## Background

A consumer brand sells hobby electronics through supermarkets and web shops. It wants a ready-to-fly quadcopter with a camera and propeller guards, for beginners of 14 and older who fly indoors and in calm air outside. A contract maker will build it in the brand's colours, black and orange. Handset and charger are bought separately.

## Goals

- It holds its height with the sticks released, and sends live video.
- The camera's view can be set anywhere from straight ahead to straight down.
- The pilot can tell nose from tail and left from right at 30 m.
- It hovers for 6 minutes on a charge.
- The owner changes the battery without tools, and a broken propeller, guard or leg with one small screwdriver.
- A flat wall that the aircraft bumps into stays at least 20 mm from the blades.

## Constraints

- Volume: 50,000 a year.
- Size ready to fly, set by the retail carton: at most 430 x 430 x 140 mm.
- Flying mass with camera and battery: at most 124 g.
- Supply: a 3.7 V battery, with a rated draw of at most 18.5 W.
- Rotor speed: at most 4,500 rpm, for noise and for the force of a blade's blow.
- Handling: a push of 10 N by hand on any rotor, guard, foot or the camera breaks nothing.
- A lithium battery must pass UN 38.3 and be protected against short circuit and deep discharge.
- Factory price of the aircraft, without handset and charger: at most 18 euros.

**Design reasoning**

**What it must lift, and how slowly**

At 124 g the aircraft weighs 1.22 N, or 0.30 N for each rotor. The hard pair of demands is 6 minutes from a small battery and no more than 4,500 rpm. Both call for large propellers.

1. **Propellers of 145 mm.** I expect hover at about 3,800 rpm. A 65 mm propeller of the same shape would need (145/65)² = 5 times that speed, far over the limit, and 2.2 times the ideal power. Thrust grows with speed squared, so 4,500 rpm gives (4,500/3,800)² = 1.4 times the hover thrust.

2. **X layout, rotors on a 175 mm square.** This leaves 30 mm between discs. With one rotor straight ahead, the same arms and guards would measure 2 x (123.7 + 109.6) = 467 mm, which doesn't fit the carton. Turned to an X they measure 386 mm.

**Turning a large blade with a cheap motor**

3. **Brushed 8.5 x 20 mm motors with one gear stage.** Brushless motors would need a three-phase controller each, which the price doesn't allow. The propeller should take about 5.9 mN m at 4,500 rpm, so 4.2 mN m in the hover. At 0.7 mN m per ampere, direct drive would draw 6 A per motor, close to the 8 A stall current. With 69 to 9 teeth and 90% efficiency, 1.1 A gives 0.7 x (1.1 − 0.08) x 7.67 x 0.9 = 4.9 mN m continuously, and 1.3 A gives 5.9. The motor then turns at 34,500 rpm and needs 2.5 V of back-EMF plus 0.6 V across its winding, within 3.7 V.

4. **One carrier holds motor and shaft.** If the shells located them, two mouldings would add their errors to the 15.62 mm centre distance. The carrier is PP with 30% glass, which takes up almost no water. The 2 mm stainless shaft runs in two sintered bushes, 18.7 mm from middle to middle. Its collar rests on the upper bush, so it stays in mesh with the propeller off. A 10 N push down on the rotor's hub goes through this collar and the carrier's spokes into the pod. A front spoke takes up to 3.9 N and sees about 21 MPa near its outer end, against roughly 70 MPa at break.

5. **Moulded gears.** The pinion is nylon and the wheel acetal; brass pinions would cost more. The tooth force is only 0.85 mN m / 1.8 mm = 0.47 N.

**Keeping walls off the blades**

6. **Open guards on the outer quarter.** Full rings of 160 mm in 3.2 mm PP rod would weigh 3.6 g each. A rail over 91 degrees weighs about 1.0 g, so the rings would add 10 g in all. The blades reach 160 mm from the middle of the aircraft and the rails 193 mm, so a flat wall first touches 33 mm away. This leaves an opening of 188 mm between neighbouring guards, where a chair leg or a finger can reach a blade. Still to be asked of the buyer: is that acceptable, or are full rings wanted?

**A body light enough to fly**

7. **Two PP shells, 0.7 mm thick.** PP is 14% lighter than ABS at the same wall. The crowned deck, sloping shoulders and ribs give back stiffness. Eighteen screws from below close the seam; eight of them also clamp the carriers.

8. **Legs with tenons.** A foot's outer edge stands 48.8 mm outside the middle of its tenon, so 10 N upward makes 488 N mm. A braced socket in the belly takes part of this moment, which would otherwise all pull on one 1.4 mm screw.

**Camera and battery share the belly**

9. **The camera hangs on the battery door.** Fixed to the belly, it would block the door. The cell lies within 0.4 mm of the aircraft's middle, so a change of battery doesn't upset the trim. The door turns on two moulded pins, is held by a spring latch and opens 78 degrees.

10. **Tilt by hand.** A servo would add mass and price for a setting made before take-off. A foam washer, squeezed from 2 to 1.4 mm, holds the angle; lugs stop it at both ends of 90 degrees. The bezel comes closest to the floor at 58 degrees of tilt, with 5 mm left.

**Electronics and wires**

11. **One 42 mm square board on four silicone grommets,** which keep rotor vibration from the inertial sensor. The barometer that holds height sits under foam, out of the draught. The board's firmware limits each motor to 1.3 A. It stops all four when one stays at that limit at a low duty for half a second, because its rotor is then blocked.

12. **Wires with fixed paths.** Each motor's pair passes a fork on the carrier, then a slot beside the arm's screw together with the lamp's pair. A tie at a fork takes pulls on the battery lead off the solder. The camera lead has a spare loop for the open door and the tilted camera.

**Bought parts**

- Motors in two hands, bushes, lamps, slide switch, camera module with its plug and socket, barometer foam, grommets, ties and screws.
- Pouch cell, 3.7 V and 380 mAh, with protection board and thermistor; its connector is rated 9 A.

**Making**

- Shells, door, tray, guards, legs, propellers, camera case and trim: injection-moulded PP. At 50,000 a year the moulds pay, and the shapes need draft and thin, even walls.
- Carriers, guards and legs each fit all four corners, so each needs one mould design.
- Camera bracket: moulded nylon, with one slide for its foot. Pivot hub: moulded acetal.
- Rotor shaft: cold-headed, tapped and ground, so the collar and hexagon need no turning.
- Friction washer and cell pad: die-cut foam. Board: FR4.

**Assembly and service**

1. Press bushes into the carriers; add shaft, gear, and motor with pinion.
2. Fit lamps, switch, camera socket and door to the lower shell, then the tray and board.
3. Set in the drives, plug in and dress the wires.
4. Stake the fin and weld the eyes to the upper shell; close it with 18 screws.
5. Add legs, guards and propellers, then the camera on its bracket, and the cell.

In service, each propeller, guard and leg comes off with one screw.

**Check against the brief**

The changes called for below aren't in the model yet: it still has the heavy shells, legs and camera case, the guards' shallow spokes and thin rail ends, the legs' thin tenons and the weak rotor shafts.

- Size: met, 386 x 386 x 121 mm against 430 x 430 x 140.
- Mass: missed. I estimate 142 g. The shells' walls are already 0.7 mm; their large area is the main cause. Before release, the shells must lose much of their skin, and the legs and camera case some of theirs, until 142 − 124 = 18 g are gone, plus whatever the guards, tenons and shafts gain; stiffness and strength must then be worked out afresh.
- Hover time: missed by estimate. At 124 g, 1.41 Wh at an estimated 12 W would give 7 minutes to empty and 6 at 85% discharge. At 142 g the power rises by about a fifth, which leaves 5 minutes at the same discharge. The 6 minutes therefore depend on getting back to 124 g; a larger cell would add mass again. Even then nothing is left over, so the 12 W must be measured in the hover.
- Power: met at the rated current, (4 x 1.1 + 0.3) A x 3.7 V = 17.4 W of 18.5. Short bursts at the current limit can reach 20.4 W.
- Rotor speed: to be tested; it rests on the estimated propeller torque. At 142 g the hover rises to about 4,070 rpm, and the limit leaves only 1.2 times the hover thrust.
- Wall distance: not shown. Of the 33 mm at first touch, 20 must remain; how far the guards give in a bump has to be worked out with their new spokes.
- Camera view: range met, from 0 (ahead) to 90 degrees (down); the washer's hold is to be tested.
- Height hold and video: to be tested.
- Telling directions at 30 m: to be tested. Front propellers and fin are orange; lamps are red on the right and blue on the left.
- Battery change and repairs: met. Latch and battery plug open by hand, and the other parts need one cross-head screw each.
- 10 N push: missed at the guards. Pressed down at its rail, 91 mm outside the pod, a guard loads each of its three 3.6 mm spoke roots with 10 x 91 / 3 = 303 N mm, or 303 / 4.6 = 66 MPa, twice PP's yield stress. At the rail's end the push falls mostly on one spoke, and the 14.8 mm of rail beyond it, 2.8 mm thick, sees 10 x 14.8 / 2.1 = 70 MPa. Before release, the spokes must become deeper from root to rail, and the rail's ends thicker; their size, and the hold of the guard's single screw, have to be worked out for a push at the middle and at the end of the rail. The thin blades also bend for good when pushed at their tips. Stiffer ones would weigh more and strike harder, so a question to the buyer: is a bent blade, replaced with one screw, acceptable here? The camera's bracket and the door's latch are to be tested. A sideways push on a rotor's hub bends the 2 mm shaft with 10 x 18.8 / 0.74 = 254 MPa, over the 205 MPa yield of annealed 304, so it needs harder drawn wire or a thicker journal. The legs aren't shown to hold: a tenon that took the whole moment alone would see 38 MPa from an upward push, and 10 x 64 / 5.6 = 114 MPa from a sideways push at the floor. The tenons must become thicker, and the share that flange and screw take be worked out.
- Battery safety: protection met by the bought cell, whose board cuts off on a short circuit and when empty; UN 38.3 to be tested.
- Price: not costed; parts, moulds and labour have to be added up against the 18 euros. Brushed motors, moulded gears and shared corner pieces serve it.

design.py (build123d, millimetres) builds the pieces and their assembly, and ends with product, the parts list, where each made piece names the folder of its shop programs. Its other words: bodies: what moves as one, the first standing still; joins: how the copies of a body hold; joints: a tree, each at 0 in the pose drawn; after: joints that move first; holds_by: the pair that keeps a setting, or hand, or load; stops: copies that meet at the end of a range; couples: gears, screws, belts and cables; cables: drawn only; order: each copy with the way it comes from, and how far; show: about six seconds of the product at work; in_place: wound, tied or threaded where it sits; limbs: a latch, tab or flap that bends as part of its piece; yearly: how many are made in a year; spec: the ratings, loads, sizes and flows of such a product; drives: what moves each axis; balances: it walks, flies, swims or balances; tolerances: datums, sizes and fits that matter, by piece. Part 1 of 3:

FILE: design.py
"""Camera quadcopter with propeller guards: four geared rotors on a moulded X-shaped body, the nose toward -y."""

import functools
from math import acos, asin, atan2, cos, degrees, hypot, pi, radians, sin, sqrt, tan

from build123d import *


# ---- Layout. In a pod's frame the rotor axis is z and +x points away from the body.
ROTOR_PITCH = 175
ARM = ROTOR_PITCH / sqrt(2)
ROTORS = {  # direction of the arm, direction of the blades, sense from above (1: anticlockwise)
    "front right": (225, -46, 1), "front left": (315, 39, -1), "rear left": (45, -44, 1), "rear right": (135, 49, -1)}
PODS = [Rot(0, 0, arm) * Pos(ARM, 0, 0) for arm, _, _ in ROTORS.values()]
FLANKS = [-1, 1, -1, 1]  # the side of each arm that faces the waist and takes the wires
SEAM = 77.5
WALL, WALL_DRAFT = 0.7, 2
RIB = 0.7
GAP = 0.1  # between mouldings that lie in each other

# ---- Outline of the body, as circles (x, y, radius; negative where the outline is hollow)
POD_R = 17.3
NECK = (-27.2, 31.1, -22)
NOSE, NOSE_NOTCH = (0, -43.5, 22), (28.6, -62.2, -11.8)
WAIST = (99.7, 0, -60)
TAIL_NOTCH, TAIL_CORNER = (30.7, 57.7, -7), (16.3, 52.8, 7.2)

# ---- Upper shell
DECK_TOP, DECK_CROWN_R = 87.8, 1900
SHOULDER_W, SHOULDER_H, SHOULDER_R, RIDGE_R = 5.5, 3, 2, 3
CANOPY_AXIS, CANOPY_FOOT, CANOPY_DRAFT, CANOPY_EDGE_R = 52, 79, 6, 3
CANOPY_CREST = [(-68, 84), (-53, 92.5), (-34, 99), (-12, 102.6), (8, 103), (35, 98.2), (63, 88.8)]  # y, z
CANOPY_FLANK, CANOPY_LEDGE = (-77, 0.5, 110), 0.3
PANEL_DEPTH, BEAD_W, BEAD_H = 0.8, 1, 0.3
SCREEN_EDGE = [(0, -52.5), (7.5, -50.4), (13, -44.5), (21.5, -23), (26.8, 6.8)]
HOOD_EDGE = [(19, -3.8), (0, -13.5)]
STRIPE_EDGE = [(10.3, -10.6), (10.2, 22), (8.2, 56)]
GILLS, GILL_W = [((13.5, 19.2), (23.8, 22.9)), ((12, 33), (21.3, 36.9))], 1.4
EYE = [(9.4, -58.6), (15.6, -52), (20.9, -41.5), (14.8, -48.8), (9.4, -53.2)]
EYE_DEPTH, EYE_CORNER_R = 1.1, 0.4
EYE_T, EYE_GATE_ROOM = 0.8, 0.5
VENT_AT, VENT_PITCH, VENT_COUNT, VENT_W = -28.5, 2.9, 4, 1.1
VENT_ENDS = [(0, 6.6), (-2.6, 3.4)]
SCOOP_AT, SCOOP_DEPTH, SCOOP_RAMP = -56.5, 1.1, 7
SCOOP_CLAWS = [[(0, 1.3), (-13, 0.3), (-13, -0.3), (0, -1.3)], [(0, 4.4), (-16, 6.3), (-16, 5.7), (0, 2.1)]]
POD_TOP, POD_HEAD_R, POD_EDGE_R = 86.5, 17, 1.3
TOWER_R, TOWER_TOP, TOWER_EDGE_R = 6.8, 93.3, 1
BRIDGE_W, BRIDGE_BLEND_AT, BRIDGE_BLEND_R = 10.4, -5.4, 1.5
TOWER_PLAY, TOWER_LEAD_IN = 0.2, 0.45  # round the shaft's tube
CAGE_R, CAGE_TOP, CAGE_SLOTS, CAGE_SLOT_W, CAGE_SILL = 7, 99.2, 6, 2.4, 88.5

# ---- Lower shell
BELLY, BELLY_FLAT_R, POD_BOTTOM, POD_FLAT_R, BILGE_R = 64, 60, 65.7, 102, 4.5
GRILLE_RINGS, GRILLE_SPOKE = [(4.2, 7.6), (10.2, 12.4)], 2.4
HUB_CAP_D, PINION_CAP_D, CAP_BOTTOM, DIMPLE_D, DIMPLE_DEPTH = 7, 8.4, 63, 1, 0.2
LED_AT, LED_D, LED_PRESS, LED_SEAT, LED_FLANGE, LED_LEGS, LED_PITCH = (-34.5, 0), 3, 0.1, 69.1, 1, 4, 2.54
ARM_TABS, BODY_TABS = [(-42, 7), (-62, 9)], [(37, 10), (37, -10), (6, -61), (7, 57)]  # near which the rim has a rib
TAB_DEPTH, TAB_RISE, TAB_LEAD_IN = 1.7, 2.4, 0.8
WIRE_AT, WIRE_SLOT_W, WIRE_SILL, SLOT_FLARE = 4.4, 1.3, 74.5, 0.4
SPRUE_PAD_AT, SPRUE_PAD_D = (0, -34), 2.6  # the sprue's mark stands on a pad

# ---- Screws: 1.4 x 6 for plastics, and 1.4 x 10 through the board's dampers
SCREW_D, SCREW_L, BOARD_SCREW_L, SCREW_HEAD_D, SCREW_HEAD_H = 1.4, 6, 10, 2.7, 1.16
PILOT_D, CLEAR_D, BOSS_D, WELL_D = 1.1, 1.6, 3, 3.2
WELL_TOP, BOSS_JOINT, PILOT_TOP, POD_PILOT_TOP, LEAD_IN = 75.4, 76.3, 83, 82, 0.3
POD_SCREW, ARM_SCREW = (-16, 8.6), (-53.5, 0)
NOSE_SCREW, SIDE_SCREW = (17, -50.3), (33.5, 0)
TAIL_SCREW = (15, 50)
WELL_WEB_W = 3  # a web joins the well of each pod screw to the wall beside it

# ---- Drive: motor 8520, one spur stage of module 0.4
MODULE, PINION_TEETH, GEAR_TEETH, PROFILE_SHIFT, BACKLASH, PRESSURE_ANGLE = 0.4, 9, 69, 0.4, 0.04, 20
RATIO = GEAR_TEETH / PINION_TEETH
MOTOR_AT = -(MODULE * (PINION_TEETH + GEAR_TEETH) / 2 + 0.02)
MOTOR_D, MOTOR_L, MOTOR_SHAFT_D, MOTOR_FACE = 8.5, 20, 1, 74.6
MOTOR_PRESS, MOTOR_STOP_AT, HOLD_DOWN_GAP = 0.08, 2.2, 0.2
MOTOR_KT, IDLE_AMPS, RATED_AMPS, LIMIT_AMPS, GEAR_EFFICIENCY = 0.0007, 0.08, 1.1, 1.3, 0.9  # N m for each ampere; the board limits the current
TOP_RPM = 4500  # where a propeller takes the torque of the limited current; the craft hovers at 3800
PINION_Z, PINION_L, PINION_BORE, PINION_TOPPING = 70, 3.5, 0.95, 0.1
GEAR_Z, GEAR_W, GEAR_WEB, GEAR_RIM_R = 70.8, 1.8, 0.8, 12.5
GEAR_HOLES, GEAR_HOLE_D, GEAR_HOLE_R = 6, 4.8, 8
GEAR_HUB_D, GEAR_FLOOR, GEAR_PRESS = 3.8, 0.8, 0.08
BUSH_D, BUSH_L, BUSH_PRESS, BUSH_CHAMFER = 4, 3, 0.04, 0.2  # plain bush ISO 2795
TUBE_D, TUBE_TOP = 5.8, 95.5
TUBE_BOTTOM, TUBE_FOOT_D, TUBE_WAIST, TUBE_BORE, END_FLOAT = 73.8, 6, 85, 3.3, 0.5
SHAFT_D, SHAFT_PLAY, SHAFT_L, SHAFT_TIP_D, SHAFT_TIP_L, SHAFT_CHAMFER = 2, 0.04, 26, 1.7, 3.8, 0.2  # the length is that under the head
HEXAGON_AF, HEXAGON_PLAY, SHAFT_HEAD_L, COLLAR_D, COLLAR_T = 3, 0.05, 6, 3.5, 0.6
SHAFT_Z = TUBE_TOP + END_FLOAT / 2 - SHAFT_L
SHAFT_END = SHAFT_Z + SHAFT_L + SHAFT_HEAD_L
PROP_SCREW_D, PROP_SCREW_PITCH, PROP_SCREW_L, PROP_THREAD_L, TAP_DRILL_D, TAP_DRILL_L = 1.6, 0.35, 4, 3.6, 1.25, 4.5
SOCKET_WALL, SOCKET_FLOOR, SOCKET_TOP, SOCKET_HOLE_D = 0.8, 0.9, 80.5, 5.4
KNIT_PAD_D, KNIT_PAD_T = 4, 0.6  # thickens the motor's socket and the lower bush's seat on the side away from the gate, where the melt knits
REST_R, RESTS, SPOKE_W, SHOE_L, SHOE_W = 16, (-60, 60), 1.2, 1.7, 3
CARRIER_RIB, SPOKE_RIB_R, SPOKE_RIB_TOP, TAIL_W = 0.9, 14.3, 83.2, 3.8
CARRIER_PIN, CARRIER_PIN_D, FORK_AT, FORK_SILL, FORK_TOP = (-26, 0), 1.6, -23.6, 80.5, 83.4

# ---- Propeller. Blade rows: radius, leading edge (y, z), trailing edge (y, z), camber, thickness; z from the hub's top
HUB_TOP, HUB_D, HUB_FOOT_D, HUB_WELL_D, HUB_CROWN = 114.3, 6.4, 5.8, 4.1, 0.5
HUB_FOOT, HUB_WEB, HUB_MOUTH_D = 96, 1.2, 4.3
BLADE_ROOT = [(0, 4.8, -0.8, -4.8, -0.8, 0, 1.4), (4, 6.3, -0.4, -5.8, -2, 0.3, 1.2), (9, 7.6, -0.2, -8.2, -4.1, 0.8, 1),
              (16, 7.9, -0.2, -11.8, -6.8, 1.4, 0.9), (23.5, 7.9, -0.3, -15.2, -9, 1.8, 0.85)]
BLADE_OUTER = [BLADE_ROOT[-1], (36, 7.8, -0.4, -12.7, -6.9, 1.5, 0.8), (48, 7.7, -0.5, -10.2, -5.1, 1.2, 0.8),
               (59, 7.6, -0.6, -7.9, -3.7, 0.9, 0.8), (73, 7.5, -0.7, -5, -2.4, 0.6, 0.8)]
PROP_R, TIP_R, EDGE_LAND = 72.5, 3.5, 0.8
GUSSET_R, GUSSET_TOP, GUSSET_FOOT = 14, -1.3, -7

# ---- Guard: its rods lie on a bowl whose axis stands outside the rotor's
GUARD_SPLIT, GUARD_PLATE, GUARD_SKIRT_Z, GUARD_SCREW, GUARD_SEAT = 3, 1, 81.7, (12.8, 0), 84.6
GUARD_BOSS_D, GUARD_BOSS_Z = 4.4, 83.8
BOWL_AT, SPOKE_Z, BOWL_FLAT_R, BOWL_MID, BOWL_R, RAIL_R, RAIL_Z = 12, 84, 66, (87.5, 94), 94.5, 96, 114
SPOKE_FOCUS, SPOKE_ANGLE, SPOKE_ROOT_D, SPOKE_TIP_D = -12, 29.5, 3.6, 2.2
INNER_RAIL_R, INNER_RAIL_D = 54, 2.5
RAIL_D, RAIL_TIP_D, RAIL_ANGLE, RAIL_LEVEL_ANGLE, RAIL_LIFT = 3.2, 2.2, 45.5, 35, 5.5

# ---- Leg: a parabolic channel. Rows: height, its back and its two edges from the middle of the body
LEG_SPREAD, LEG_WALL, LEG_FLANGE, LEG_SCREW, LEG_RIM = 3.5, 1.3, 1.1, 45, 0.9
LEG_ROWS = [(BELLY - LEG_FLANGE, 54.5, 40), (56.5, 59.4, 43), (50.5, 64.5, 49.5), (45, 69, 59), (37, 74.8, 67.8), (27, 81, 75.2), (16, 86.8, 81.6), (3, 92.7, 87.4)]
LEG_BOSS_D, LEG_SEAT, LEG_WEB_Z, LEG_SILL = 4, 62.4, 59.5, 61
TENON_AT, TENON_L, TENON_W, TENON_TOP, TENON_PLAY = 50.5, 5.4, 2.2, 71, 0.05
LEG_BRACE_ANGLE, LEG_BRACE_L, LEG_BRACE_END = 65, 18, 68
FOOT_BACK, FOOT_AT, FOOT_R, FOOT_LAND, FOOT_H, ANKLE_R = 87.4, 91, 8.3, 0.9, 5, 3.4

# ---- Dorsal fin
FIN_RIDGE = [(10, 102), (41.5, 104.2), (47, 93)]  # y, z: its start, tip and heel
FIN_FOOT_W, FIN_LEAN, FIN_FOOT_Z, FIN_EDGE_R = 11, 16, 92, 1
STAKES, STAKE_D, STAKE_HEAD_D, STAKE_HEAD_H = [(0, 2), (0, 51.5)], 1.6, 2.8, 0.6
SPRUE_Y, SPRUE_D, SPRUE_ROOM = -1.5, 2.5, 0.4  # a pocket under the strip takes the mark of the upper shell's sprue

# ---- Battery bay
FLOOR = BELLY + WALL
DOOR_W, DOOR_FRONT, DOOR_BACK, DOOR_Z, DOOR_GAP = 29.5, -27.7, 38, 62.2, 0.25
HINGE_RELIEF_W, HINGE_RELIEF_L = 0.7, 8
HINGE_X, HINGE_Y, HINGE_D, HINGE_ROOM, DOOR_SWING = 17.3, -24.7, 2.4, 1.8, 78
HINGE_Z, HINGE_CHEEK = FLOOR + HINGE_D / 2 + GAP, 1.4
CRADLE_W, CRADLE_T, GIRDER_T, GIRDER_TOP, GIRDER_FRONT, GIRDER_BACK = 2.6, 1.4, 1.2, 69.2, -19.5, 34.5
LATCH_W, LATCH_TOP, LATCH_LEG, LATCH_SLIT, LATCH_CATCH, LATCH_RAMP, LATCH_TAB_Z, LATCH_GIVE = 10, 75, 1.8, 2.8, 1, 0.25, 60, 10
LATCH_RIB_T = 1.2  # across the door at the latch's root; it merges with the wall of the latch's notch
CELL, CELL_Z = (20, 42.5, 7.5), DOOR_Z + WALL  # pouch cell 752040 with its protection board folded on its end
BAY_FRONT, BAY_L, STOP_RAMP = -22.1, 43.5, 1.2
BAY_BACK, CELL_Y = BAY_FRONT + BAY_L, BAY_FRONT + BAY_L / 2
CELL_PAD, CELL_PAD_T, CELL_PAD_R = 16, 3, 2  # foam, squeezed to 2
TRAY_W, TRAY_TOP, TRAY_T, TRAY_RIB_H, TRAY_FOOT_L, EAR_W, SKIRT_H = 22.4, 73.2, 0.8, 2.6, 6, 5.4, 1.5
BATTERY_SOCKET, BATTERY_SOCKET_AT, BATTERY_GRIP = (6, 4, 7), (-0.5, 29), 6  # BT2.0; it lies on its edge behind the cell
ANCHOR_Y, ANCHOR_W, ANCHOR_SILL, ANCHOR_TOP, BATTERY_WIRE_D = 24, 6.6, 80, 83, 1.3  # the fork that takes a pull on the socket's lead

# ---- Flight board and what hangs on it
BOARD_W, BOARD_L, BOARD_T, BOARD_CORNER_R, BOARD_HOLE = 42, 42, 0.8, 2, (17, 17)
DAMPER_ID, DAMPER_D, DAMPER_FLANGE, DAMPER_GAP = 3, 5.2, 2.2, 2  # a grommet; each flange is squeezed into the gap
BOARD_HOLE_D, BOARD_SCREW_HEAD_D = 4, 4.2
BOARD_Z = TRAY_TOP + DAMPER_GAP
COLLAR_TOP = BOARD_Z + BOARD_T + DAMPER_GAP
MOTOR_PLUG, LAMP_PLUG, SWITCH_PLUG, CAMERA_PLUG = (17.6, 10), (18, 3), (10.4, -17.6), (10, 17.6)
SUPPLY_PAD, AERIAL_PAD, BAROMETER_AT, FOAM = (2.4, 18), (-6.5, -18.5), (-5.2, 10.4), (5.6, 7.4, 3)
SWITCH, SWITCH_AT, KNOB, KNOB_TRAVEL = (3.7, 8.5, 3.5), (22.7, -6), (2.6, 2.6, 2.2), 2  # SS-12D00 with a cap
LUG_PITCH, LUG_H, CAMERA_GRIP, KEEPER_X = 2.5, 2, 3, 21.3
KEEPER_W, KEEPER_WEB_PITCH, KEEPER_TIE_PITCH = 2.9, 1.9, 5.5  # the bar is a channel of two webs, with two ties at each part that it keeps
CAMERA_SOCKET, CAMERA_SOCKET_AT = (3.6, 7.4, 5), (SWITCH_AT[0], 8.5)  # three poles, pitch 1.25

# ---- Camera. In its frame x is the tilt axis and z the line of sight.
TILT_AT = (0, -2, 33.5)
CASE_X, CASE_W, CASE_H, CASE_HALF, CASE_CORNER_R, CASE_EDGE_R, CASE_DRAFT = 4.5, 38.6, 38, 13.5, 5.5, 1, 0.7
BEZEL_RINGS, RING_STEP, RING_DROP = 6, 0.48, 0.45
BEZEL = [(16.3, 0), (16.2, 3), (15.5, 3), (15, 10.5), (12.7, 10.5), (12.6, 9.3),
         *[(11.2 - k * RING_STEP - 0.1 * foot, 9.3 - (k + foot) * RING_DROP) for k in range(BEZEL_RINGS) for foot in (0, 1)],
         (6, 6.6), (5.9, 5.8), (4.5, 5.8), (4.4, 5), (3, 5), (2.9, 4.2), (0, 4.2)]  # radius, height over the face
BEZEL_INSIDE = [(15.1, 0), (14.25, 9.75), (13.5, 9.75), (13.35, 8.55), (11.8, 8.55), (8.9, 5.85), (6.7, 5.85), (6.6, 5.05),
                (5.2, 5.05), (5.1, 3.45), (0, 3.45)]
LENS_D, MODULE_BOARD, MODULE_Z, CASE_SCREW, CASE_TAB_RISE = 3.6, (30, 30, 0.8), 5.5, 12.6, 1.5
LEAD_NOTCH, LEAD_NOTCH_X, CAMERA_AERIAL, CASE_VENT, CASE_VENT_PITCH = (3.8, 1.4), 12.5, (18.5, -13.5), (14, 1.2), 3
TIE_W = 1.8
BARREL_R, BARREL_L, BARREL_CAP_L = 14.6, 7.8, 5.7
CAP_R = 13.3  # a little slimmer, to pass the barrel's lips
CAP_GRIP, CAP_BEAD, LIP_W, LIP_T, LIP_ANGLE = 2, 0.5, 7, 0.9, 130
JOURNAL_D, JOURNAL_WALL, FLANGE_D, FLANGE_T, LUG_ANGLE, LUG_R = 9, 1.1, 22, 1, 24, 7.5
PEG_D, PEG_R, PIVOT_PAD_D, PIVOT_PAD_T = 2.2, 3.2, 11, 1.6
FRICTION_ID, FRICTION_T, FRICTION_GAP, TILT_RANGE = 16, 2, 1.4, 90  # a foam washer, squeezed by 30%
BRACKET_Y, BRACKET_W, BRACKET_T, BRACKET_SCREW_X = 26.5, 10, 1.8, 11.5
BRACE_AT = (20, 18)
CASE_SIDE = CASE_X - CASE_W / 2
CASE_SCREWS = [(CASE_X + CASE_SCREW, CASE_SCREW), (CASE_X - CASE_SCREW, -CASE_SCREW)]
MODULE_PINS, MODULE_PIN_D = [(CASE_X - CASE_SCREW, CASE_SCREW), (CASE_X + CASE_SCREW, -10.8)], 1.2  # one is offset, as a key
ON_BOTTOM = (Align.CENTER, Align.CENTER, Align.MIN)


# ---------------------------------------------------------------- shared features

def both_sides(x, y):
    return [(x, y), (-x, y)]


def both_flanks(x, y):
    return [(x, y), (x, -y)]


def in_pods(*points):
    """The places of a pod's points on all four arms."""
    return [tuple((pod * Pos(*point)).position)[:2] for pod in PODS for point in points]


POD_SCREWS = in_pods(*both_flanks(*POD_SCREW))
BODY_SCREWS = [*in_pods(ARM_SCREW), *both_sides(*NOSE_SCREW), *both_sides(*SIDE_SCREW), *both_sides(*TAIL_SCREW)]
LEG_SCREWS = in_pods((LEG_SCREW - ARM, 0))
BOARD_SCREWS = [place for corner in both_flanks(*BOARD_HOLE) for place in both_sides(*corner)]


def band(circles, inset=0.0):
    """The outline that runs anticlockwise round circles (x, y, radius), from tangent to tangent."""
    circles, runs = [(Vector(x, y), r - inset) for x, y, r in circles], []
    for (a, ra), (b, rb) in zip(circles, circles[1:] + circles[:1]):
        way = (b - a).normalized().rotate(Axis.Z, degrees(asin((ra - rb) / (b - a).length)))
        out = way.rotate(Axis.Z, -90)
        runs.append((a + out * ra, b + out * rb, way))
    with BuildSketch() as outline:
        with BuildLine():
            for (start, end, way), (following, _, _) in zip(runs, runs[1:] + runs[:1]):
                Line(start, end)
                TangentArc(end, following, tangent=way)
        make_face()
    return outline.sketch


def mirrored(half):
    return [*half, *[(-x, *rest) for x, *rest in reversed(half)]]


def body_outline(inset=0.0):
    def round_pod(pod):
        x, y, r = NECK
        return [(*tuple((pod * Pos(u, v)).position)[:2], radius) for u, v, radius in ((x, -y, r), (0, 0, POD_R), (x, y, r))]

    return band([NOSE, *mirrored([NOSE_NOTCH, *round_pod(PODS[1]), WAIST, *round_pod(PODS[2]), TAIL_NOTCH, TAIL_CORNER])], inset)


def prism(sketch, root, end, draft=0.0):
    """A sketch raised or sunk from the height root to end; it narrows by the draft on its way."""
    faces = [face if face.normal_at().Z > 0 else -face for face in sketch.faces()]
    with BuildPart() as raised:
        for face in faces:
            extrude(face, abs(end - root), taper=draft)
    return (raised.part if end > root else raised.part.mirror(Plane.XY)).moved(Pos(0, 0, root))


def post(d, root, end, draft=0.0):
    """A round boss or core pin on the z axis, d across at its end and wider at its root."""
    height, plane = abs(end - root), Plane((0, 0, root), x_dir=(1, 0, 0), z_dir=(0, 0, 1 if end > root else -1))
    if not draft:
        return Solid.make_cylinder(d / 2, height, plane)
    return Solid.make_cone(d / 2 + height * tan(radians(draft)), d / 2, height, plane)


def rib(width, length, root, end, draft=0.6):
    """A rib on the z axis, width by length at its end and wider at its root."""
    more = 2 * abs(end - root) * tan(radians(draft))
    with BuildSketch() as foot:
        Rectangle(width + more, length + more)
    return prism(foot.sketch, root, end, draft)


def tongue(depth, rise):
    """The tip of a rib, which stands over a rim at x = 0 and slopes back to lead the other half in."""
    with BuildPart() as part:
        with BuildSketch(Plane.XZ):
            Polygon((-depth, 0), (-GAP, 0), (-1.5 * GAP, rise / 3), (-GAP - TAB_LEAD_IN, rise), (-depth, rise), align=None)
        extrude(amount=RIB / 2, both=True)
    return part.part


def wire_slot(width, sill, top):
    """A slot along x through a rib, with a flared mouth."""
    half = [(width / 2, sill), (width / 2 + 0.03, top - 2 * SLOT_FLARE), (width / 2 + SLOT_FLARE, top)]
    with BuildPart() as part:
        with BuildSketch(Plane.YZ):
            Polygon(*mirrored(half), align=None)
        extrude(amount=0.8, both=True)
    return part.part


def grown(sketch, amount):
    with BuildSketch() as wider:
        add(sketch)
        if amount:
            offset(amount=amount)
    return wider.sketch


def with_twin(shape):
    return [shape, shape.mirror(Plane.YZ)]


def turned(points, plane=Plane.XZ, axis=Axis.Z):
    """A solid of revolution from its half section."""
    with BuildPart() as solid:
        with BuildSketch(plane):
            with BuildLine():
                Polyline(*points, close=True)
            make_face()
        revolve(axis=axis)
    return solid.part


# ---------------------------------------------------------------- upper shell
# The skins take an inset: 0 gives the outside, WALL the room inside.

def deck_height(r):
    return DECK_TOP - r * r / (2 * DECK_CROWN_R)


def deck(inset):
    """Arms and waist above the seam: a crowned top between two sloping shoulders."""
    slope = atan2(SHOULDER_H, SHOULDER_W)
    shrink = 1 - inset * (sin(slope) + cos(slope) - 1) / (SHOULDER_W * sin(slope))
    with BuildPart() as part:
        add(prism(body_outline(inset), SEAM, DECK_TOP + 2, WALL_DRAFT))
        with Locations((0, 0, DECK_TOP - DECK_CROWN_R)):
            Sphere(DECK_CROWN_R - inset, rotation=(0, 90, 0), mode=Mode.INTERSECT)
        top = part.faces().sort_by(Axis.Z)[-1]
        chamfer(top.edges(), SHOULDER_W * shrink, SHOULDER_H * shrink, reference=top)
        ridge = part.faces().sort_by(Axis.Z)[-1].edges()
        fillet([e for e in part.edges() if e.center().Z > SEAM + 1 and abs((e % 0.5).Z) < 0.15 and e not in ridge], SHOULDER_R - inset)
        fillet(part.faces().sort_by(Axis.Z)[-1].edges(), RIDGE_R - inset)
    return part.part


@functools.cache
def dome(inset):
    """The canopy's top surface: its crest, turned about a line under the body."""
    crest = Edge.make_spline([Vector(0, y, z) for y, z in CANOPY_CREST])
    points = [crest @ (k / 12) + (crest % (k / 12)).rotate(Axis.X, -90) * inset for k in range(13)]
    with BuildPart() as part:
        with BuildSketch(Plane.YZ):
            with BuildLine():
                line = Spline(*[(p.Y, p.Z) for p in points])
                Polyline(line @ 1, (points[-1].Y, CANOPY_AXIS), (points[0].Y, CANOPY_AXIS), line @ 0)
            make_face()
        axis = Axis((0, 0, CANOPY_AXIS), (0, 1, 0))
        revolve(part.pending_faces.pop().rotate(axis, -90), axis, 180)
    return part.part


def crest_height(y):
    return Edge.make_spline(CANOPY_CREST).find_intersection_points(Axis((y, 0, 0), (0, 1, 0)))[0].Y


def stake_seat(y):
    """The flat inside the canopy on which a stud of the fin is upset."""
    return crest_height(y + STAKE_HEAD_D / 2) - PANEL_DEPTH - WALL - 0.3


def canopy(inset):
    less = lambda circle: (*circle[:2], circle[2] - CANOPY_LEDGE)
    outline = band([less(NOSE), *mirrored([CANOPY_FLANK, less(TAIL_CORNER)])], inset)
    with BuildPart() as part:
        add(prism(outline, CANOPY_FOOT, CANOPY_FOOT + 26, CANOPY_DRAFT))
        add(dome(inset), mode=Mode.INTERSECT)
        fillet(part.faces().sort_by(Axis.Z)[-1].edges(), CANOPY_EDGE_R - inset)
    return part.part


def panel_outline():
    """The windscreen and the bed of the dorsal fin, which lie sunk in the canopy."""
    with BuildSketch() as outline:
        with BuildLine():
            ThreePointArc(*SCREEN_EDGE[:3])
            ThreePointArc(*SCREEN_EDGE[2:])
            ThreePointArc(SCREEN_EDGE[-1], HOOD_EDGE[0], STRIPE_EDGE[0])
            ThreePointArc(*STRIPE_EDGE)
            Line(STRIPE_EDGE[-1], (0, STRIPE_EDGE[-1][1]))
            mirror(about=Plane.YZ)
        make_face()
    return outline.sketch


def screen_bead():
    """The raised frame round the windscreen's lower edge."""
    with BuildSketch() as outline:
        with BuildLine():
            ThreePointArc(*SCREEN_EDGE[:3])
            add(ThreePointArc(*SCREEN_EDGE[2:], mode=Mode.PRIVATE).trim(0, 0.95))
            mirror(about=Plane.YZ)
            offset(amount=BEAD_W / 2)
        make_face()
    with BuildPart() as part:
        add(sunk(outline.sketch, PANEL_DEPTH + 0.3))
        add(dome(-BEAD_H), mode=Mode.INTERSECT)
    return part.part


def eye_outline(more=0.0):
    """A sliver between two arcs, cut off square toward the middle of the nose."""
    outer, inner = Edge.make_three_point_arc(*EYE[:3]), Edge.make_three_point_arc(*EYE[2:])
    with BuildSketch() as outline:
        with Locations(Pos(outer.arc_center) * Rot(0, 0, 180)):
            Circle(outer.radius + more)
        with Locations(Pos(inner.arc_center) * Rot(0, 0, 180)):
            Circle(inner.radius - more, mode=Mode.SUBTRACT)
        with Locations((EYE[0][0] - more, NOSE[1])):
            Rectangle(NOSE[2], 2 * NOSE[2], align=(Align.MIN, Align.CENTER), mode=Mode.INTERSECT)
        fillet(outline.vertices(), EYE_CORNER_R + more)
    return outline.sketch


def sunk(outline, depth):
    """What lies over an outline, down to a depth under the canopy's top."""
    with BuildPart() as part:
        add(prism(outline, CANOPY_FOOT, CANOPY_FOOT + 30))
        add(dome(depth), mode=Mode.SUBTRACT)
    return part.part


def scoop(inset):
    """Three claw-shaped ramps in the top of an arm."""
    floor = deck_height(ARM + SCOOP_AT) - SCOOP_DEPTH - inset
    with BuildSketch() as claws:
        for claw in (SCOOP_CLAWS[0], SCOOP_CLAWS[1], [(x, -y) for x, y in reversed(SCOOP_CLAWS[1])]):
            Polygon(*claw, align=None)
        if inset:
            make_hull(claws.edges())
    with BuildPart() as part:
        add(prism(grown(claws.sketch, inset), -1, 5))
        split(bisect_by=Plane.XY.rotated((0, SCOOP_RAMP, 0)))
    return part.part.moved(Pos(SCOOP_AT, 0, floor))


def tower(foot, inset):
    """The tower round the shaft, and the bridge that joins it to the motor's cage."""
    more = (TOWER_TOP - foot) * tan(radians(1.5))
    half = BRIDGE_W / 2 + more
    left, right = [(x, y, -BRIDGE_BLEND_R) for x, y in both_flanks(BRIDGE_BLEND_AT, half + BRIDGE_BLEND_R)]
    with BuildPart() as part:
        add(prism(band([(0, 0, TOWER_R + more), left, (MOTOR_AT, 0, half), right], inset), foot, TOWER_TOP - inset, 1.5))
        fillet(part.edges().group_by(Axis.Z)[-1], TOWER_EDGE_R - inset)
    return part.part


def pod_head(inset):
    """The top of a pod: seat for the guard, tower round the shaft, cage over the motor."""
    foot, split_at = SEAM + 1.5, GUARD_SPLIT - GAP - inset
    with BuildPart() as part:
        add(post(2 * (POD_HEAD_R - inset) - 0.4, foot, POD_TOP - inset, 1.5))
        fillet(part.edges().sort_by(Axis.Z)[-1], POD_EDGE_R - inset)
        with Locations((split_at, 0, SEAM)):
            Box(POD_R, 2 * POD_R + 2, 12, align=(Align.MIN, Align.CENTER, Align.MIN), mode=Mode.SUBTRACT)
        add(post(2 * (POD_HEAD_R - GUARD_PLATE - inset) + 0.1, foot, POD_TOP - GUARD_PLATE - inset, 1))
        add(tower(foot, inset))
        with Locations((MOTOR_AT, 0)):
            add(post(2 * (CAGE_R - inset) - 0.5, foot, CAGE_TOP - inset, 1.8))
        fillet(part.edges().sort_by(Axis.Z)[-1], TOWER_EDGE_R - inset)
    return part.part


@functools.cache
def upper_skin(inset):
    with BuildPart() as part:
        add(canopy(inset))
        add(sunk(grown(panel_outline(), inset), PANEL_DEPTH + inset), mode=Mode.SUBTRACT)
        add(deck(inset))
        with Locations(*PODS):
            add(pod_head(inset))
        add(with_twin(sunk(eye_outline(inset), EYE_DEPTH + inset)), mode=Mode.SUBTRACT)
        with Locations(*PODS):
            add([scoop(inset), post(GUARD_BOSS_D + 2 * (GAP + inset), POD_TOP, GUARD_BOSS_Z - inset).moved(Pos(*GUARD_SCREW))], mode=Mode.SUBTRACT)
    return part.part


def cage_slots():
    with BuildSketch() as slots:
        with Locations((MOTOR_AT, 0)):
            with PolarLocations(CAGE_R, CAGE_SLOTS - 1, 360 / CAGE_SLOTS, 360 - 720 / CAGE_SLOTS, endpoint=True):
                Rectangle(4, CAGE_SLOT_W)
    return prism(slots.sketch, CAGE_TOP + 0.5, CAGE_SILL, 3)


def tower_hole():
    """The hole for the shaft's tube, with a funnel from below."""
    r, under = TUBE_D / 2 + TOWER_PLAY, TOWER_TOP - WALL
    return turned([(0, under), (r + TOWER_LEAD_IN, under), (r, under + TOWER_LEAD_IN), (r, TOWER_TOP), (0, TOWER_TOP)])


def upper_openings():
    """Vents in the arms, gills in the hood, slots in the cages, and the holes for tubes, guard screws and studs."""
    with BuildSketch() as vents:
        with Locations(*[(VENT_AT - k * VENT_PITCH, 0) for k in range(VENT_COUNT)]):
            for side in (1, -1):
                (x0, y0), (x1, y1) = VENT_ENDS
                SlotCenterPoint(((x0 + x1) / 2, side * (y0 + y1) / 2), (x1, side * y1), VENT_W)
    with BuildSketch() as gills:
        for inner, outer in GILLS:
            SlotCenterPoint((Vector(inner) + Vector(outer)) / 2, outer, GILL_W)
        mirror(about=Plane.YZ)
    with BuildPart() as part:
        with Locations(*PODS):
            add([prism(vents.sketch, SEAM + 3, POD_TOP), cage_slots(), tower_hole(), post(PILOT_D, POD_TOP, SEAM + 0.5).moved(Pos(*GUARD_SCREW))])
        add(prism(gills.sketch, DECK_TOP + 2, DECK_TOP + 18))
        with Locations(*STAKES):
            add(post(STAKE_D + GAP, DECK_TOP - 2, DECK_TOP + 18))
    return part.part


@functools.cache
def make_upper_shell():
    """Canopy, arms and pod heads in one thin moulding, with a boss for each screw, and ribs that keep motors and lamps down."""
    lamp_stop = rib(2.4, RIB, deck_height(ARM + LED_AT[0]) - WALL / 2, LED_SEAT + LED_FLANGE + HOLD_DOWN_GAP, 0.5).moved(Pos(*LED_AT))
    with BuildPart() as room:
        add(upper_skin(WALL))
        with Locations(*POD_SCREWS, *BODY_SCREWS):
            add(post(BOSS_D, DECK_TOP + 10, SEAM, 1), mode=Mode.SUBTRACT)
        add([post(STAKE_HEAD_D + 0.4, crest_height(y), stake_seat(y)).moved(Pos(x, y)) for x, y in STAKES], mode=Mode.SUBTRACT)
        with Locations(*PODS):
            add([post(BOSS_D, GUARD_BOSS_Z, SEAM + 0.7, 0.6).moved(Pos(*GUARD_SCREW)),
                 rib(4, 1.2, GUARD_BOSS_Z, SEAM + 0.7).moved(Pos(GUARD_SCREW[0] + 2.5, 0)),
                 rib(CAGE_R - MOTOR_STOP_AT, RIB, CAGE_TOP, MOTOR_FACE + MOTOR_L + HOLD_DOWN_GAP).moved(Pos(MOTOR_AT + (CAGE_R + MOTOR_STOP_AT) / 2, 0)),
                 *[Rot(0, 0, angle) * Pos(REST_R, 0) * rib(3, RIB, POD_TOP, SEAM) for angle in RESTS]], mode=Mode.SUBTRACT)
    with BuildPart() as part:
        add([upper_skin(0), screen_bead()])
        add(room.part, mode=Mode.SUBTRACT)
        with Locations(*BODY_SCREWS):
            add(post(BOSS_D - 0.4, SEAM, BOSS_JOINT, 8))
        with Locations(*PODS):
            add(lamp_stop)
        for places, top in ((POD_SCREWS, POD_PILOT_TOP), (BODY_SCREWS, PILOT_TOP)):
            with Locations(*places):
                add(post(PILOT_D - 0.05, BOSS_JOINT, top, 0.5), mode=Mode.SUBTRACT)
        add(upper_openings(), mode=Mode.SUBTRACT)
    return part.part


def fin_ridge(inset):
    (y0, z0), (y1, z1), (y2, z2) = FIN_RIDGE
    with BuildSketch(Plane.YZ) as side:
        Polygon((y0, FIN_FOOT_Z - 5), (y2, FIN_FOOT_Z - 5), (y2, z2), (y1, z1), (y0, z0), align=None)
        if inset:
            offset(amount=-inset)
    with BuildPart() as part:
        extrude(side.sketch, FIN_FOOT_W, both=True)
        with BuildSketch(Plane.XZ):
            with Locations((0, FIN_FOOT_Z)):
                Trapezoid(FIN_FOOT_W - 2 * inset / cos(radians(FIN_LEAN)), 14, 90 - FIN_LEAN, align=(Align.CENTER, Align.MIN))
        extrude(amount=y2 + 5, both=True, mode=Mode.INTERSECT)
        fillet([e for e in part.edges() if e.center().Z > z2 and e.center().Y > y0 + 2], FIN_EDGE_R - inset)
    return part.part


def sprue_pocket():
    return post(SPRUE_D + 2 * SPRUE_ROOM, CANOPY_FOOT, crest_height(SPRUE_Y) - PANEL_DEPTH + SPRUE_ROOM).moved(Pos(0, SPRUE_Y))


@functools.cache
def fin(staked):
    """The strip that lies in the canopy, its hollow fin, and two studs: as moulded, or with their ends upset."""
    with BuildSketch() as bed:
        with BuildLine():
            ThreePointArc(HOOD_EDGE[1], (STRIPE_EDGE[0][0] / 2, HOOD_EDGE[1][1] + 0.7), STRIPE_EDGE[0])
            ThreePointArc(*STRIPE_EDGE)
            Line(STRIPE_EDGE[-1], (0, STRIPE_EDGE[-1][1]))
            mirror(about=Plane.YZ)
        make_face()
        offset(amount=-GAP)
    with BuildPart() as part:
        add(prism(bed.sketch, CANOPY_FOOT, CANOPY_FOOT + 30))
        add(dome(0), mode=Mode.INTERSECT)
        add(fin_ridge(0))
        add(dome(PANEL_DEPTH), mode=Mode.SUBTRACT)
        add([fin_ridge(WALL), sprue_pocket()], mode=Mode.SUBTRACT)
        for x, y in STAKES:
            seat = stake_seat(y)
            with Locations((x, y)):
                add(post(STAKE_D, crest_height(y) - PANEL_DEPTH / 2, seat - STAKE_HEAD_H * (1 if staked else (STAKE_HEAD_D / STAKE_D) ** 2)))
                if staked:
                    add(post(STAKE_HEAD_D, seat, seat - STAKE_HEAD_H))
    return part.part


def make_dorsal_fin():
    return fin(True)


@functools.cache
def make_left_eye():
    """The imitation headlamp that lies in a pocket of the nose."""
    with BuildPart() as part:
        add(sunk(eye_outline(-GAP / 2), EYE_DEPTH))
        add(dome(EYE_DEPTH - EYE_T), mode=Mode.INTERSECT)
        split(bisect_by=Plane.YZ.offset(EYE[0][0] + EYE_GATE_ROOM))
    return part.part


def make_right_eye():
    with BuildPart() as part:
        add(make_left_eye())
        mirror(about=Plane.YZ, mode=Mode.REPLACE)
    return part.part


# ---------------------------------------------------------------- lower shell

@functools.cache
def lower_skin(inset):
    belly, bottom = BELLY + inset, POD_BOTTOM + inset
    with BuildPart() as part:
        add(prism(body_outline(inset), SEAM, BELLY - 2, WALL_DRAFT))
        with BuildSketch(Plane.XZ):
            with BuildLine():
                Spline((BELLY_FLAT_R, belly), (POD_FLAT_R, bottom), tangents=((1, 0), (1, 0)))
                Polyline((POD_FLAT_R, bottom), (ARM + 2 * POD_R, bottom), (ARM + 2 * POD_R, POD_TOP), (0, POD_TOP), (0, belly), (BELLY_FLAT_R, belly))
            make_face()
        revolve(axis=Axis.Z, mode=Mode.INTERSECT)
        sides = [face for face in part.faces() if abs(face.normal_at().Z) < 0.2]
        fillet([e for face in sides for e in face.edges() if max(v.Z for v in e.vertices()) < bottom + 1], BILGE_R - inset)
        with Locations(*PODS):
            add([post(HUB_CAP_D - 2 * inset, bottom + 1, CAP_BOTTOM + inset, 3),
                 post(PINION_CAP_D - 2 * inset, bottom + 1, CAP_BOTTOM + inset, 3).moved(Pos(MOTOR_AT, 0))])
        fillet(part.edges().filter_by(GeomType.CIRCLE).filter_by_position(Axis.Z, CAP_BOTTOM + inset - 0.01, CAP_BOTTOM + inset + 0.01)
               .filter_by(lambda e: e.radius < PINION_CAP_D and e.is_closed), 1 - inset)
        with Locations(*in_pods((MOTOR_AT, 0))):
            add(post(DIMPLE_D + inset, CAP_BOTTOM + inset, CAP_BOTTOM + inset + DIMPLE_DEPTH, 45), mode=Mode.SUBTRACT)
    return part.part


def rim_places(points):
    """The places on the inside of the rim's wall that are nearest to points, x pointing out."""
    rim, places = body_outline(WALL).wire(), []
    for near in points:
        _, wall, _ = rim.distance_to_with_closest_points(Vector(near))
        places.append(Pos(wall) * Rot(0, 0, degrees(atan2(wall.Y - near[1], wall.X - near[0]))))
    return places


def leg_socket(more=0.0):
    """The pocket for a leg's tenon."""
    play = 2 * (TENON_PLAY + more)
    return rib(TENON_L + play, TENON_W + play, BELLY, TENON_TOP + 2 * GAP + more, 1).moved(Pos(TENON_AT, 0))


def leg_seat():
    """The block round a leg's screw and tenon, and three ribs that lead its load to the arm's screw and both walls."""
    top, start, end = TENON_TOP + 2 * GAP + WALL, LEG_SCREW - BOSS_D / 2, TENON_AT + TENON_L / 2 + WALL + 2 * GAP
    well = ARM + ARM_SCREW[0] - TENON_AT
    with BuildSketch() as block:
        with Locations(((start + end) / 2 - TENON_AT, 0)):
            RectangleRounded(end - start + 0.2, TENON_W + 2 * (WALL + TENON_PLAY) + 0.3, 1)
    with BuildPart() as part:
        for angle, length in ((0, well), (LEG_BRACE_ANGLE, LEG_BRACE_L), (-LEG_BRACE_ANGLE, LEG_BRACE_L)):
            with PolarLocations(length / 2, 1, angle):
                add(rib(length, RIB, BELLY, top))
        add(turned([(0, BELLY), (well + 1, BELLY), (well + 1, LEG_BRACE_END), (TENON_L, top), (0, top)]), mode=Mode.INTERSECT)
        add(prism(block.sketch, BELLY, top, 1))
    return part.part.moved(Pos(TENON_AT, 0))


def spoke_rest():
    """A rib under a spoke of the carrier, with a sloping shoulder that centres it."""
    with BuildPart() as part:
        with BuildSketch(Plane.XZ):
            Polygon((REST_R + GAP, BOSS_JOINT), (POD_R, BOSS_JOINT), (POD_R, SEAM), (POD_R - WALL, SEAM), (REST_R + GAP, BOSS_JOINT + 0.5), align=None)
        extrude(amount=RIB / 2, both=True)
        with Locations((REST_R + 0.3, 0)):
            add(rib(3, RIB, BELLY, BOSS_JOINT))
    return part.part


def lower_openings():
    """Grilles, wells, windows and the legs' sockets, which the cavity's steel forms."""
    with BuildSketch() as grille:
        for inner, outer in reversed(GRILLE_RINGS):
            Circle(outer)
            Circle(inner, mode=Mode.SUBTRACT)
        for angle in (0, 90):
            Rectangle(2 * POD_R, GRILLE_SPOKE, rotation=angle, mode=Mode.SUBTRACT)
        with Locations((MOTOR_AT, 0)):
            Circle(PINION_CAP_D / 2 + 0.8, mode=Mode.SUBTRACT)
    front, back = DOOR_FRONT - HINGE_ROOM, DOOR_BACK + DOOR_GAP
    with BuildSketch() as windows:
        with Locations((0, (front + back) / 2)):
            RectangleRounded(DOOR_W + 2 * DOOR_GAP, back - front, 0.8)
        with Locations((0, front + HINGE_RELIEF_L / 2)):
            RectangleRounded(DOOR_W + 2 * (DOOR_GAP + HINGE_RELIEF_W), HINGE_RELIEF_L, 0.4)
        with Locations(SWITCH_AT):
            Rectangle(KNOB[0] + 0.5, KNOB[1] + KNOB_TRAVEL + 0.8)
        with Locations(CAMERA_SOCKET_AT):
            Rectangle(CAMERA_SOCKET[0] - 0.2, CAMERA_SOCKET[1] - 0.9)
    with BuildPart() as part:
        with Locations(*PODS):
            add(prism(grille.sketch, POD_BOTTOM - 1, POD_BOTTOM + 1.5))
        add(prism(windows.sketch, BELLY - 1, FLOOR + 0.5))
        with Locations(*POD_SCREWS, *BODY_SCREWS):
            add([post(WELL_D, BELLY - 1, WELL_TOP, 0.6), post(CLEAR_D, WELL_TOP, BOSS_JOINT)])
        with Locations(*LEG_SCREWS):
            add(post(PILOT_D, BELLY - 1, LEG_SEAT + SCREW_L + 1))
        with PolarLocations(0, 4, 45):
            add(leg_socket())
        with Locations(*in_pods(LED_AT)):
            add([post(LED_D - LED_PRESS, BELLY, LED_SEAT), post(LED_D - LED_PRESS, BELLY, POD_BOTTOM + 0.3, 45)])
    return part.part

@functools.cache
def make_lower_shell():
    """The belly, with wells for the screws, rests and pins for the carriers, slots for the wires, posts for the tray and braced sockets for the legs."""
    places = rim_places([*in_pods(*[p for tab in ARM_TABS for p in both_flanks(*tab)]), *[p for tab in BODY_TABS for p in both_sides(*tab)]])
    with BuildPart() as room:
        add(lower_skin(WALL))
        with Locations(*POD_SCREWS):
            add(post(WELL_D + 2 * WALL, BELLY, BOSS_JOINT, 0.6), mode=Mode.SUBTRACT)
        with Locations(*rim_places(POD_SCREWS)):
            add(rib(2 * TAB_DEPTH, WELL_WEB_W, BELLY, BOSS_JOINT), mode=Mode.SUBTRACT)
        with Locations(*BODY_SCREWS):
            add(post(WELL_D + 2 * WALL, BELLY, SEAM, 0.6), mode=Mode.SUBTRACT)
        with Locations(*places):
            add(rib(2 * TAB_DEPTH, RIB, BELLY, SEAM), mode=Mode.SUBTRACT)
        with Locations(*PODS):
            add([*[Rot(0, 0, angle) * spoke_rest() for angle in RESTS], post(LED_D + 2.4, BELLY, LED_SEAT, 1).moved(Pos(*LED_AT)),
                 post(CARRIER_PIN_D, BELLY, SEAM, 0.5).moved(Pos(*CARRIER_PIN)), rib(RIB, TAIL_W, BELLY, BOSS_JOINT).moved(Pos(*CARRIER_PIN))], mode=Mode.SUBTRACT)
        with Locations(*[pod * Pos(ARM_SCREW[0], flank * WIRE_AT) for pod, flank in zip(PODS, FLANKS)]):
            add(rib(RIB, 2 * WIRE_AT + WELL_D, BELLY, SEAM) - wire_slot(WIRE_SLOT_W, WIRE_SILL, SEAM), mode=Mode.SUBTRACT)
        with PolarLocations(0, 4, 45):
            add(leg_seat(), mode=Mode.SUBTRACT)
    with BuildPart() as part:
        add(lower_skin(0))
        add(room.part, mode=Mode.SUBTRACT)
        with Locations(*[place * Pos(0, 0, SEAM) for place in places]):
            add(tongue(TAB_DEPTH, TAB_RISE))
        with Locations(*in_pods(CARRIER_PIN)):
            add(post(CARRIER_PIN_D / 2, SEAM, SEAM + 1, 21))
        with Locations(*BOARD_SCREWS):
            add(post(BOSS_D, FLOOR, TRAY_TOP - TRAY_T, 0.6))
            add(post(PILOT_D, TRAY_TOP, FLOOR + 1), mode=Mode.SUBTRACT)
        with Locations(*[(x, HINGE_Y + y) for x, _ in both_sides(HINGE_X, 0) for _, y in both_flanks(0, (HINGE_D + CRADLE_T) / 2 + GAP)]):
            add(rib(CRADLE_W, CRADLE_T, FLOOR, HINGE_Z + HINGE_D / 2, 0))
        for place, (width, length, _) in ((SWITCH_AT, SWITCH), (CAMERA_SOCKET_AT, CAMERA_SOCKET)):
            with Locations(place):
                add(rib(width + 2 * (GAP + RIB), length + 2 * (GAP + RIB), FLOOR, BELLY + 3, 0))
                add(rib(width + 2 * GAP, length + 2 * GAP, FLOOR, BELLY + 3, 0), mode=Mode.SUBTRACT)
        with Locations(SPRUE_PAD_AT):
            add(post(SPRUE_PAD_D, BELLY, CAP_BOTTOM, 20))
        with PolarLocations(0, 4, 45):
            add(prism(leg_flange(GAP + WALL) - leg_flange(GAP), BELLY, BELLY - LEG_RIM))
        with Locations(*BODY_SCREWS):
            add([post(BOSS_D + 2 * GAP, SEAM, BOSS_JOINT), post(BOSS_D + 2 * GAP, SEAM, SEAM - LEAD_IN, 45)], mode=Mode.SUBTRACT)
        add(lower_openings(), mode=Mode.SUBTRACT)
    return part.part


# ---------------------------------------------------------------- battery bay and flight board

def latch_slit():
    """The room between the two legs of the door's latch, as a section in y and z."""
    y = DOOR_BACK - LATCH_LEG - LATCH_SLIT / 2
    return [(y - LATCH_SLIT / 2, LATCH_TAB_Z), (y + LATCH_SLIT / 2, LATCH_TAB_Z), (y + 0.6, LATCH_TOP - LATCH_LEG), (y - 0.6, LATCH_TOP - LATCH_LEG)]


def door_pan(inset):
    with BuildSketch() as outline:
        with Locations((0, (DOOR_FRONT + DOOR_BACK) / 2)):
            RectangleRounded(DOOR_W - 2 * inset, DOOR_BACK - DOOR_FRONT - 2 * inset, 1.2 - inset)
        with Locations((0, DOOR_BACK)):
            Rectangle(LATCH_W + 2.4 + 2 * inset, 2 * (LATCH_LEG + LATCH_SLIT + inset), mode=Mode.SUBTRACT)
    return prism(outline.sketch, HINGE_Z, DOOR_Z + inset, 1)


@functools.cache
def make_battery_door():
    """A shallow pan between two girders, with hinge pins, a U-shaped spring latch and two bosses for the camera's bracket.
    The latch's ledge slopes by 11 degrees: it takes up what the mouldings scatter, and locks itself."""
    root, barb = DOOR_BACK - 2 * LATCH_LEG - LATCH_SLIT, DOOR_BACK + DOOR_GAP + LATCH_CATCH
    with BuildPart() as part:
        add(door_pan(0))
        add(door_pan(WALL), mode=Mode.SUBTRACT)
        with BuildSketch(Plane.YZ) as latch:
            Polygon((root, DOOR_Z), (root + LATCH_LEG + 0.3, DOOR_Z), (root + LATCH_LEG + 0.3, LATCH_TAB_Z), (DOOR_BACK, LATCH_TAB_Z), (DOOR_BACK, FLOOR), (barb, FLOOR + LATCH_RAMP),
                    (barb, HINGE_Z), (DOOR_BACK - 0.3, HINGE_Z + 2.5), (DOOR_BACK - 0.8, LATCH_TOP), (root + 0.8, LATCH_TOP), align=None)
            fillet(latch.vertices().group_by(Axis.Y)[-1], 1.3)
            Polygon(*latch_slit(), align=None, mode=Mode.SUBTRACT)
        with BuildSketch(Plane.XZ, mode=Mode.PRIVATE) as taper:
            with Locations((0, LATCH_TAB_Z)):
                Trapezoid(LATCH_W, LATCH_TOP - LATCH_TAB_Z, 89, align=(Align.CENTER, Align.MIN))
        add(extrude(amount=LATCH_W, both=True, mode=Mode.PRIVATE) & extrude(taper.sketch, 50, both=True, mode=Mode.PRIVATE))
        with Locations(*both_sides(DOOR_W / 2 - HINGE_CHEEK / 2 - 0.3, HINGE_Y + 0.5)):
            add(rib(HINGE_CHEEK, 6, DOOR_Z + WALL / 2, HINGE_Z))
        pin_root, pin_end = DOOR_W / 2 - HINGE_CHEEK, HINGE_X + CRADLE_W / 2
        with Locations(*[Pos(x, y, HINGE_Z) * Rot(0, 90, 0) for x, y in both_sides((pin_root + pin_end) / 2, HINGE_Y)]):
            Cylinder(HINGE_D / 2, pin_end - pin_root)
        with Locations(*both_sides((DOOR_W - GIRDER_T) / 2 - 2 * GAP, (GIRDER_FRONT + GIRDER_BACK) / 2)):
            add(rib(GIRDER_T, GIRDER_BACK - GIRDER_FRONT, DOOR_Z + WALL / 2, GIRDER_TOP, 0.5))
        with Locations((0, root + LATCH_RIB_T / 2)):
            add(rib(DOOR_W - 2 * WALL, LATCH_RIB_T, DOOR_Z + WALL / 2, HINGE_Z))
        with Locations(*both_sides((BRACKET_SCREW_X + DOOR_W / 2 - WALL) / 2, BRACKET_Y)):
            add(rib(DOOR_W / 2 - WALL - BRACKET_SCREW_X, 1.4, DOOR_Z + WALL / 2, DOOR_Z + SCREW_L - 1.2))
        with Locations(*both_sides(BRACKET_SCREW_X, BRACKET_Y)):
            add(post(BOSS_D, DOOR_Z + WALL / 2, DOOR_Z + SCREW_L - 0.8, 1))
            add(post(PILOT_D, DOOR_Z, DOOR_Z + SCREW_L), mode=Mode.SUBTRACT)
    return part.part


def cell_stop():
    """A stub behind the cell, whose foot slopes away to lead the cell in."""
    under = TRAY_TOP - TRAY_T
    with BuildPart() as part:
        with BuildSketch(Plane.YZ):
            Polygon((BAY_BACK, under), (BAY_BACK + 0.05, CELL_Z + 4), (BAY_BACK + STOP_RAMP, CELL_Z + 1), (BAY_BACK + STOP_RAMP + RIB, CELL_Z + 1),
                    (BAY_BACK + STOP_RAMP + RIB + 0.1, under), align=None)
        extrude(amount=RIB, both=True)
        add(rib(RIB, 2 * BAY_L, under, CELL_Z), mode=Mode.INTERSECT)
    return part.part


@functools.cache
def make_battery_tray():
    """Walls round the cell under a closed roof that parts it from the board. Its ears sit over the belly's posts and carry the dampers' collars.
    Fingers keep the door's pins down, a ribbed channel the switch and the camera's socket, and a fork anchors the battery's lead."""
    under, front, back, wall_x = TRAY_TOP - TRAY_T, BAY_FRONT - RIB, ANCHOR_Y + RIB, TRAY_W / 2 - RIB / 2
    over_switch, over_socket = FLOOR + SWITCH[2] + GAP, FLOOR + CAMERA_SOCKET[2] + GAP
    with BuildPart() as part:
        with BuildSketch(Plane.XY.offset(under)):
            with Locations((0, (front + back) / 2)):
                Rectangle(TRAY_W + 0.4, back - front + 0.4)
            with GridLocations(0, 2 * BOARD_HOLE[1], 1, 2):
                SlotOverall(2 * BOARD_HOLE[0] + EAR_W, EAR_W)
            with Locations((0, -BOARD_HOLE[1])):
                Rectangle(2 * HINGE_X + 3, -front - BOARD_HOLE[1] + 0.2, align=(Align.CENTER, Align.MAX))
            with Locations(*both_sides(HINGE_X, HINGE_Y)):
                Rectangle(3, 4.4)
            with Locations((KEEPER_X + 0.6, 0)):
                Rectangle(KEEPER_W, 2 * BOARD_HOLE[1], align=(Align.MAX, Align.CENTER))
                with GridLocations(0, 2 * BOARD_HOLE[1], 1, 2):
                    Rectangle(KEEPER_X + 0.6 - BOARD_HOLE[0], EAR_W, align=(Align.MAX, Align.CENTER))
        extrude(amount=TRAY_T)
        for y, length, foot in (((front + back) / 2, back - front, CELL_Z + CELL[2] / 2), (front + TRAY_FOOT_L / 2, TRAY_FOOT_L, CELL_Z), (back - TRAY_FOOT_L / 2, TRAY_FOOT_L, CELL_Z)):
            with Locations(*both_sides(wall_x, y)):
                add(rib(RIB, length, under, foot))
        for width, foot in ((TRAY_W - RIB, CELL_Z + 1), (2 * HINGE_X, under - TRAY_RIB_H)):
            with Locations((0, front + RIB / 2)):
                add(rib(width, RIB, under, foot))
        with Locations(*both_sides(wall_x - 2.5, 0)):
            add(cell_stop())
        with Locations((0, BAY_BACK + TRAY_T / 2 + GAP)):
            add(rib(TRAY_W - RIB, TRAY_T, under, under - TRAY_RIB_H))
        with Locations(*[place for y in (1, -1) for place in both_sides((wall_x + BOARD_HOLE[0] - BOSS_D / 2 - RIB) / 2, y * BOARD_HOLE[1])]):
            add(rib(BOARD_HOLE[0] - BOSS_D / 2 - wall_x - RIB / 2, TRAY_T, under, under - TRAY_RIB_H))
        with Locations(*both_sides(HINGE_X, HINGE_Y + 0.2)):
            add(rib(1.2, 4.4, under, HINGE_Z + HINGE_D / 2 + GAP))
        for x, y, length, foot in ((KEEPER_X, 0, 2 * BOARD_HOLE[1], over_socket), (KEEPER_X, SWITCH_AT[1], SWITCH[1] - 1, over_switch),
                                   (KEEPER_X - KEEPER_WEB_PITCH, 0, 2 * BOARD_HOLE[1], over_switch)):
            with Locations((x, y)):
                add(rib(RIB, length, under, foot))
        for y, foot in ((CAMERA_SOCKET_AT[1], over_socket), (SWITCH_AT[1], over_switch)):
            with Locations((KEEPER_X - KEEPER_WEB_PITCH / 2, y)), GridLocations(0, KEEPER_TIE_PITCH, 1, 2):
                add(rib(KEEPER_WEB_PITCH, RIB, under, foot))
        with Locations(*BOARD_SCREWS):
            add([post(DAMPER_ID - 0.1, TRAY_TOP, COLLAR_TOP, 0.5), post(EAR_W - 0.3, under, under - SKIRT_H, 2)])
            add([post(CLEAR_D, COLLAR_TOP, under, 0.6), post(BOSS_D + 2 * GAP, under - SKIRT_H, under, 10)], mode=Mode.SUBTRACT)
        with Locations(Pos(0, ANCHOR_Y) * Rot(0, 0, 90)):
            add(rib(TRAY_T, ANCHOR_W, TRAY_TOP, ANCHOR_TOP) - wire_slot(2 * BATTERY_WIRE_D + GAP, ANCHOR_SILL, ANCHOR_TOP))
        with Locations(*both_sides((ANCHOR_W - RIB) / 2, (BAY_BACK + 2 * GAP + ANCHOR_Y) / 2)):
            add(rib(RIB, ANCHOR_Y - BAY_BACK - 2 * GAP, TRAY_TOP, ANCHOR_SILL - 1))
    return part.part


def make_cell_pad():
    """Foam on the cell, which bears on the tray's roof and presses the cell onto the door."""
    with BuildPart() as part:
        with BuildSketch():
            RectangleRounded(CELL_PAD, CELL_PAD, CELL_PAD_R)
        extrude(amount=CELL_PAD_T)
    return part.part


def make_flight_board():
    with BuildPart() as part:
        with BuildSketch():
            RectangleRounded(BOARD_W, BOARD_L, BOARD_CORNER_R)
            with Locations(*BOARD_SCREWS):
                Circle(BOARD_HOLE_D / 2, mode=Mode.SUBTRACT)
        extrude(amount=BOARD_T)
    return part.part


# ---------------------------------------------------------------- drive

def gear_outline(teeth, shift, topping=0.0):
    """Involute teeth, one of them on +x; shift and topping in modules."""
    pitch = MODULE * teeth / 2
    base, tip, root = pitch * cos(radians(PRESSURE_ANGLE)), pitch + MODULE * (1 + shift - topping), pitch - MODULE * (1.25 - shift)
    involute = lambda angle: tan(angle) - angle
    thickness = MODULE * (pi / 2 + 2 * shift * tan(radians(PRESSURE_ANGLE))) - BACKLASH
    half = lambda r: thickness / (2 * pitch) + involute(radians(PRESSURE_ANGLE)) - involute(acos(min(base / r, 1)))
    radii = (root, (root + tip) / 2, tip)
    flank = lambda k, side: [Vector(r, 0).rotate(Axis.Z, 360 * k / teeth + side * degrees(half(r))) for r in radii]
    edges = []
    for k in range(teeth):
        rising, falling = flank(k, -1), flank(k, 1)
        edges += [Edge.make_three_point_arc(*rising), Edge.make_line(rising[-1], falling[-1]),
                  Edge.make_three_point_arc(*reversed(falling)), Edge.make_line(falling[0], flank(k + 1, -1)[0])]
    return Face(Wire(edges))


@functools.cache
def make_main_gear():
    """69 teeth on a thin pierced web. The shaft is pressed down to the floor of the bore, which sets the rotor's end float; z = 0 is the underside of the teeth."""
    floor, bore = SHAFT_Z - GEAR_Z, SHAFT_TIP_D - GEAR_PRESS
    hub_top = floor + SHAFT_TIP_L
    with BuildPart() as part:
        extrude(gear_outline(GEAR_TEETH, -PROFILE_SHIFT), GEAR_W)
        add(post(2 * GEAR_RIM_R - 0.1, GEAR_W, GEAR_WEB, 3), mode=Mode.SUBTRACT)
        add([post(GEAR_HUB_D, GEAR_WEB, hub_top, 1), post(GEAR_HUB_D, 0, floor - GEAR_FLOOR, 1)])
        with PolarLocations(GEAR_HOLE_R, GEAR_HOLES):
            Hole(GEAR_HOLE_D / 2)
        add([post(bore, hub_top, floor), post(bore, hub_top, hub_top - LEAD_IN, 45)], mode=Mode.SUBTRACT)
    return part.part
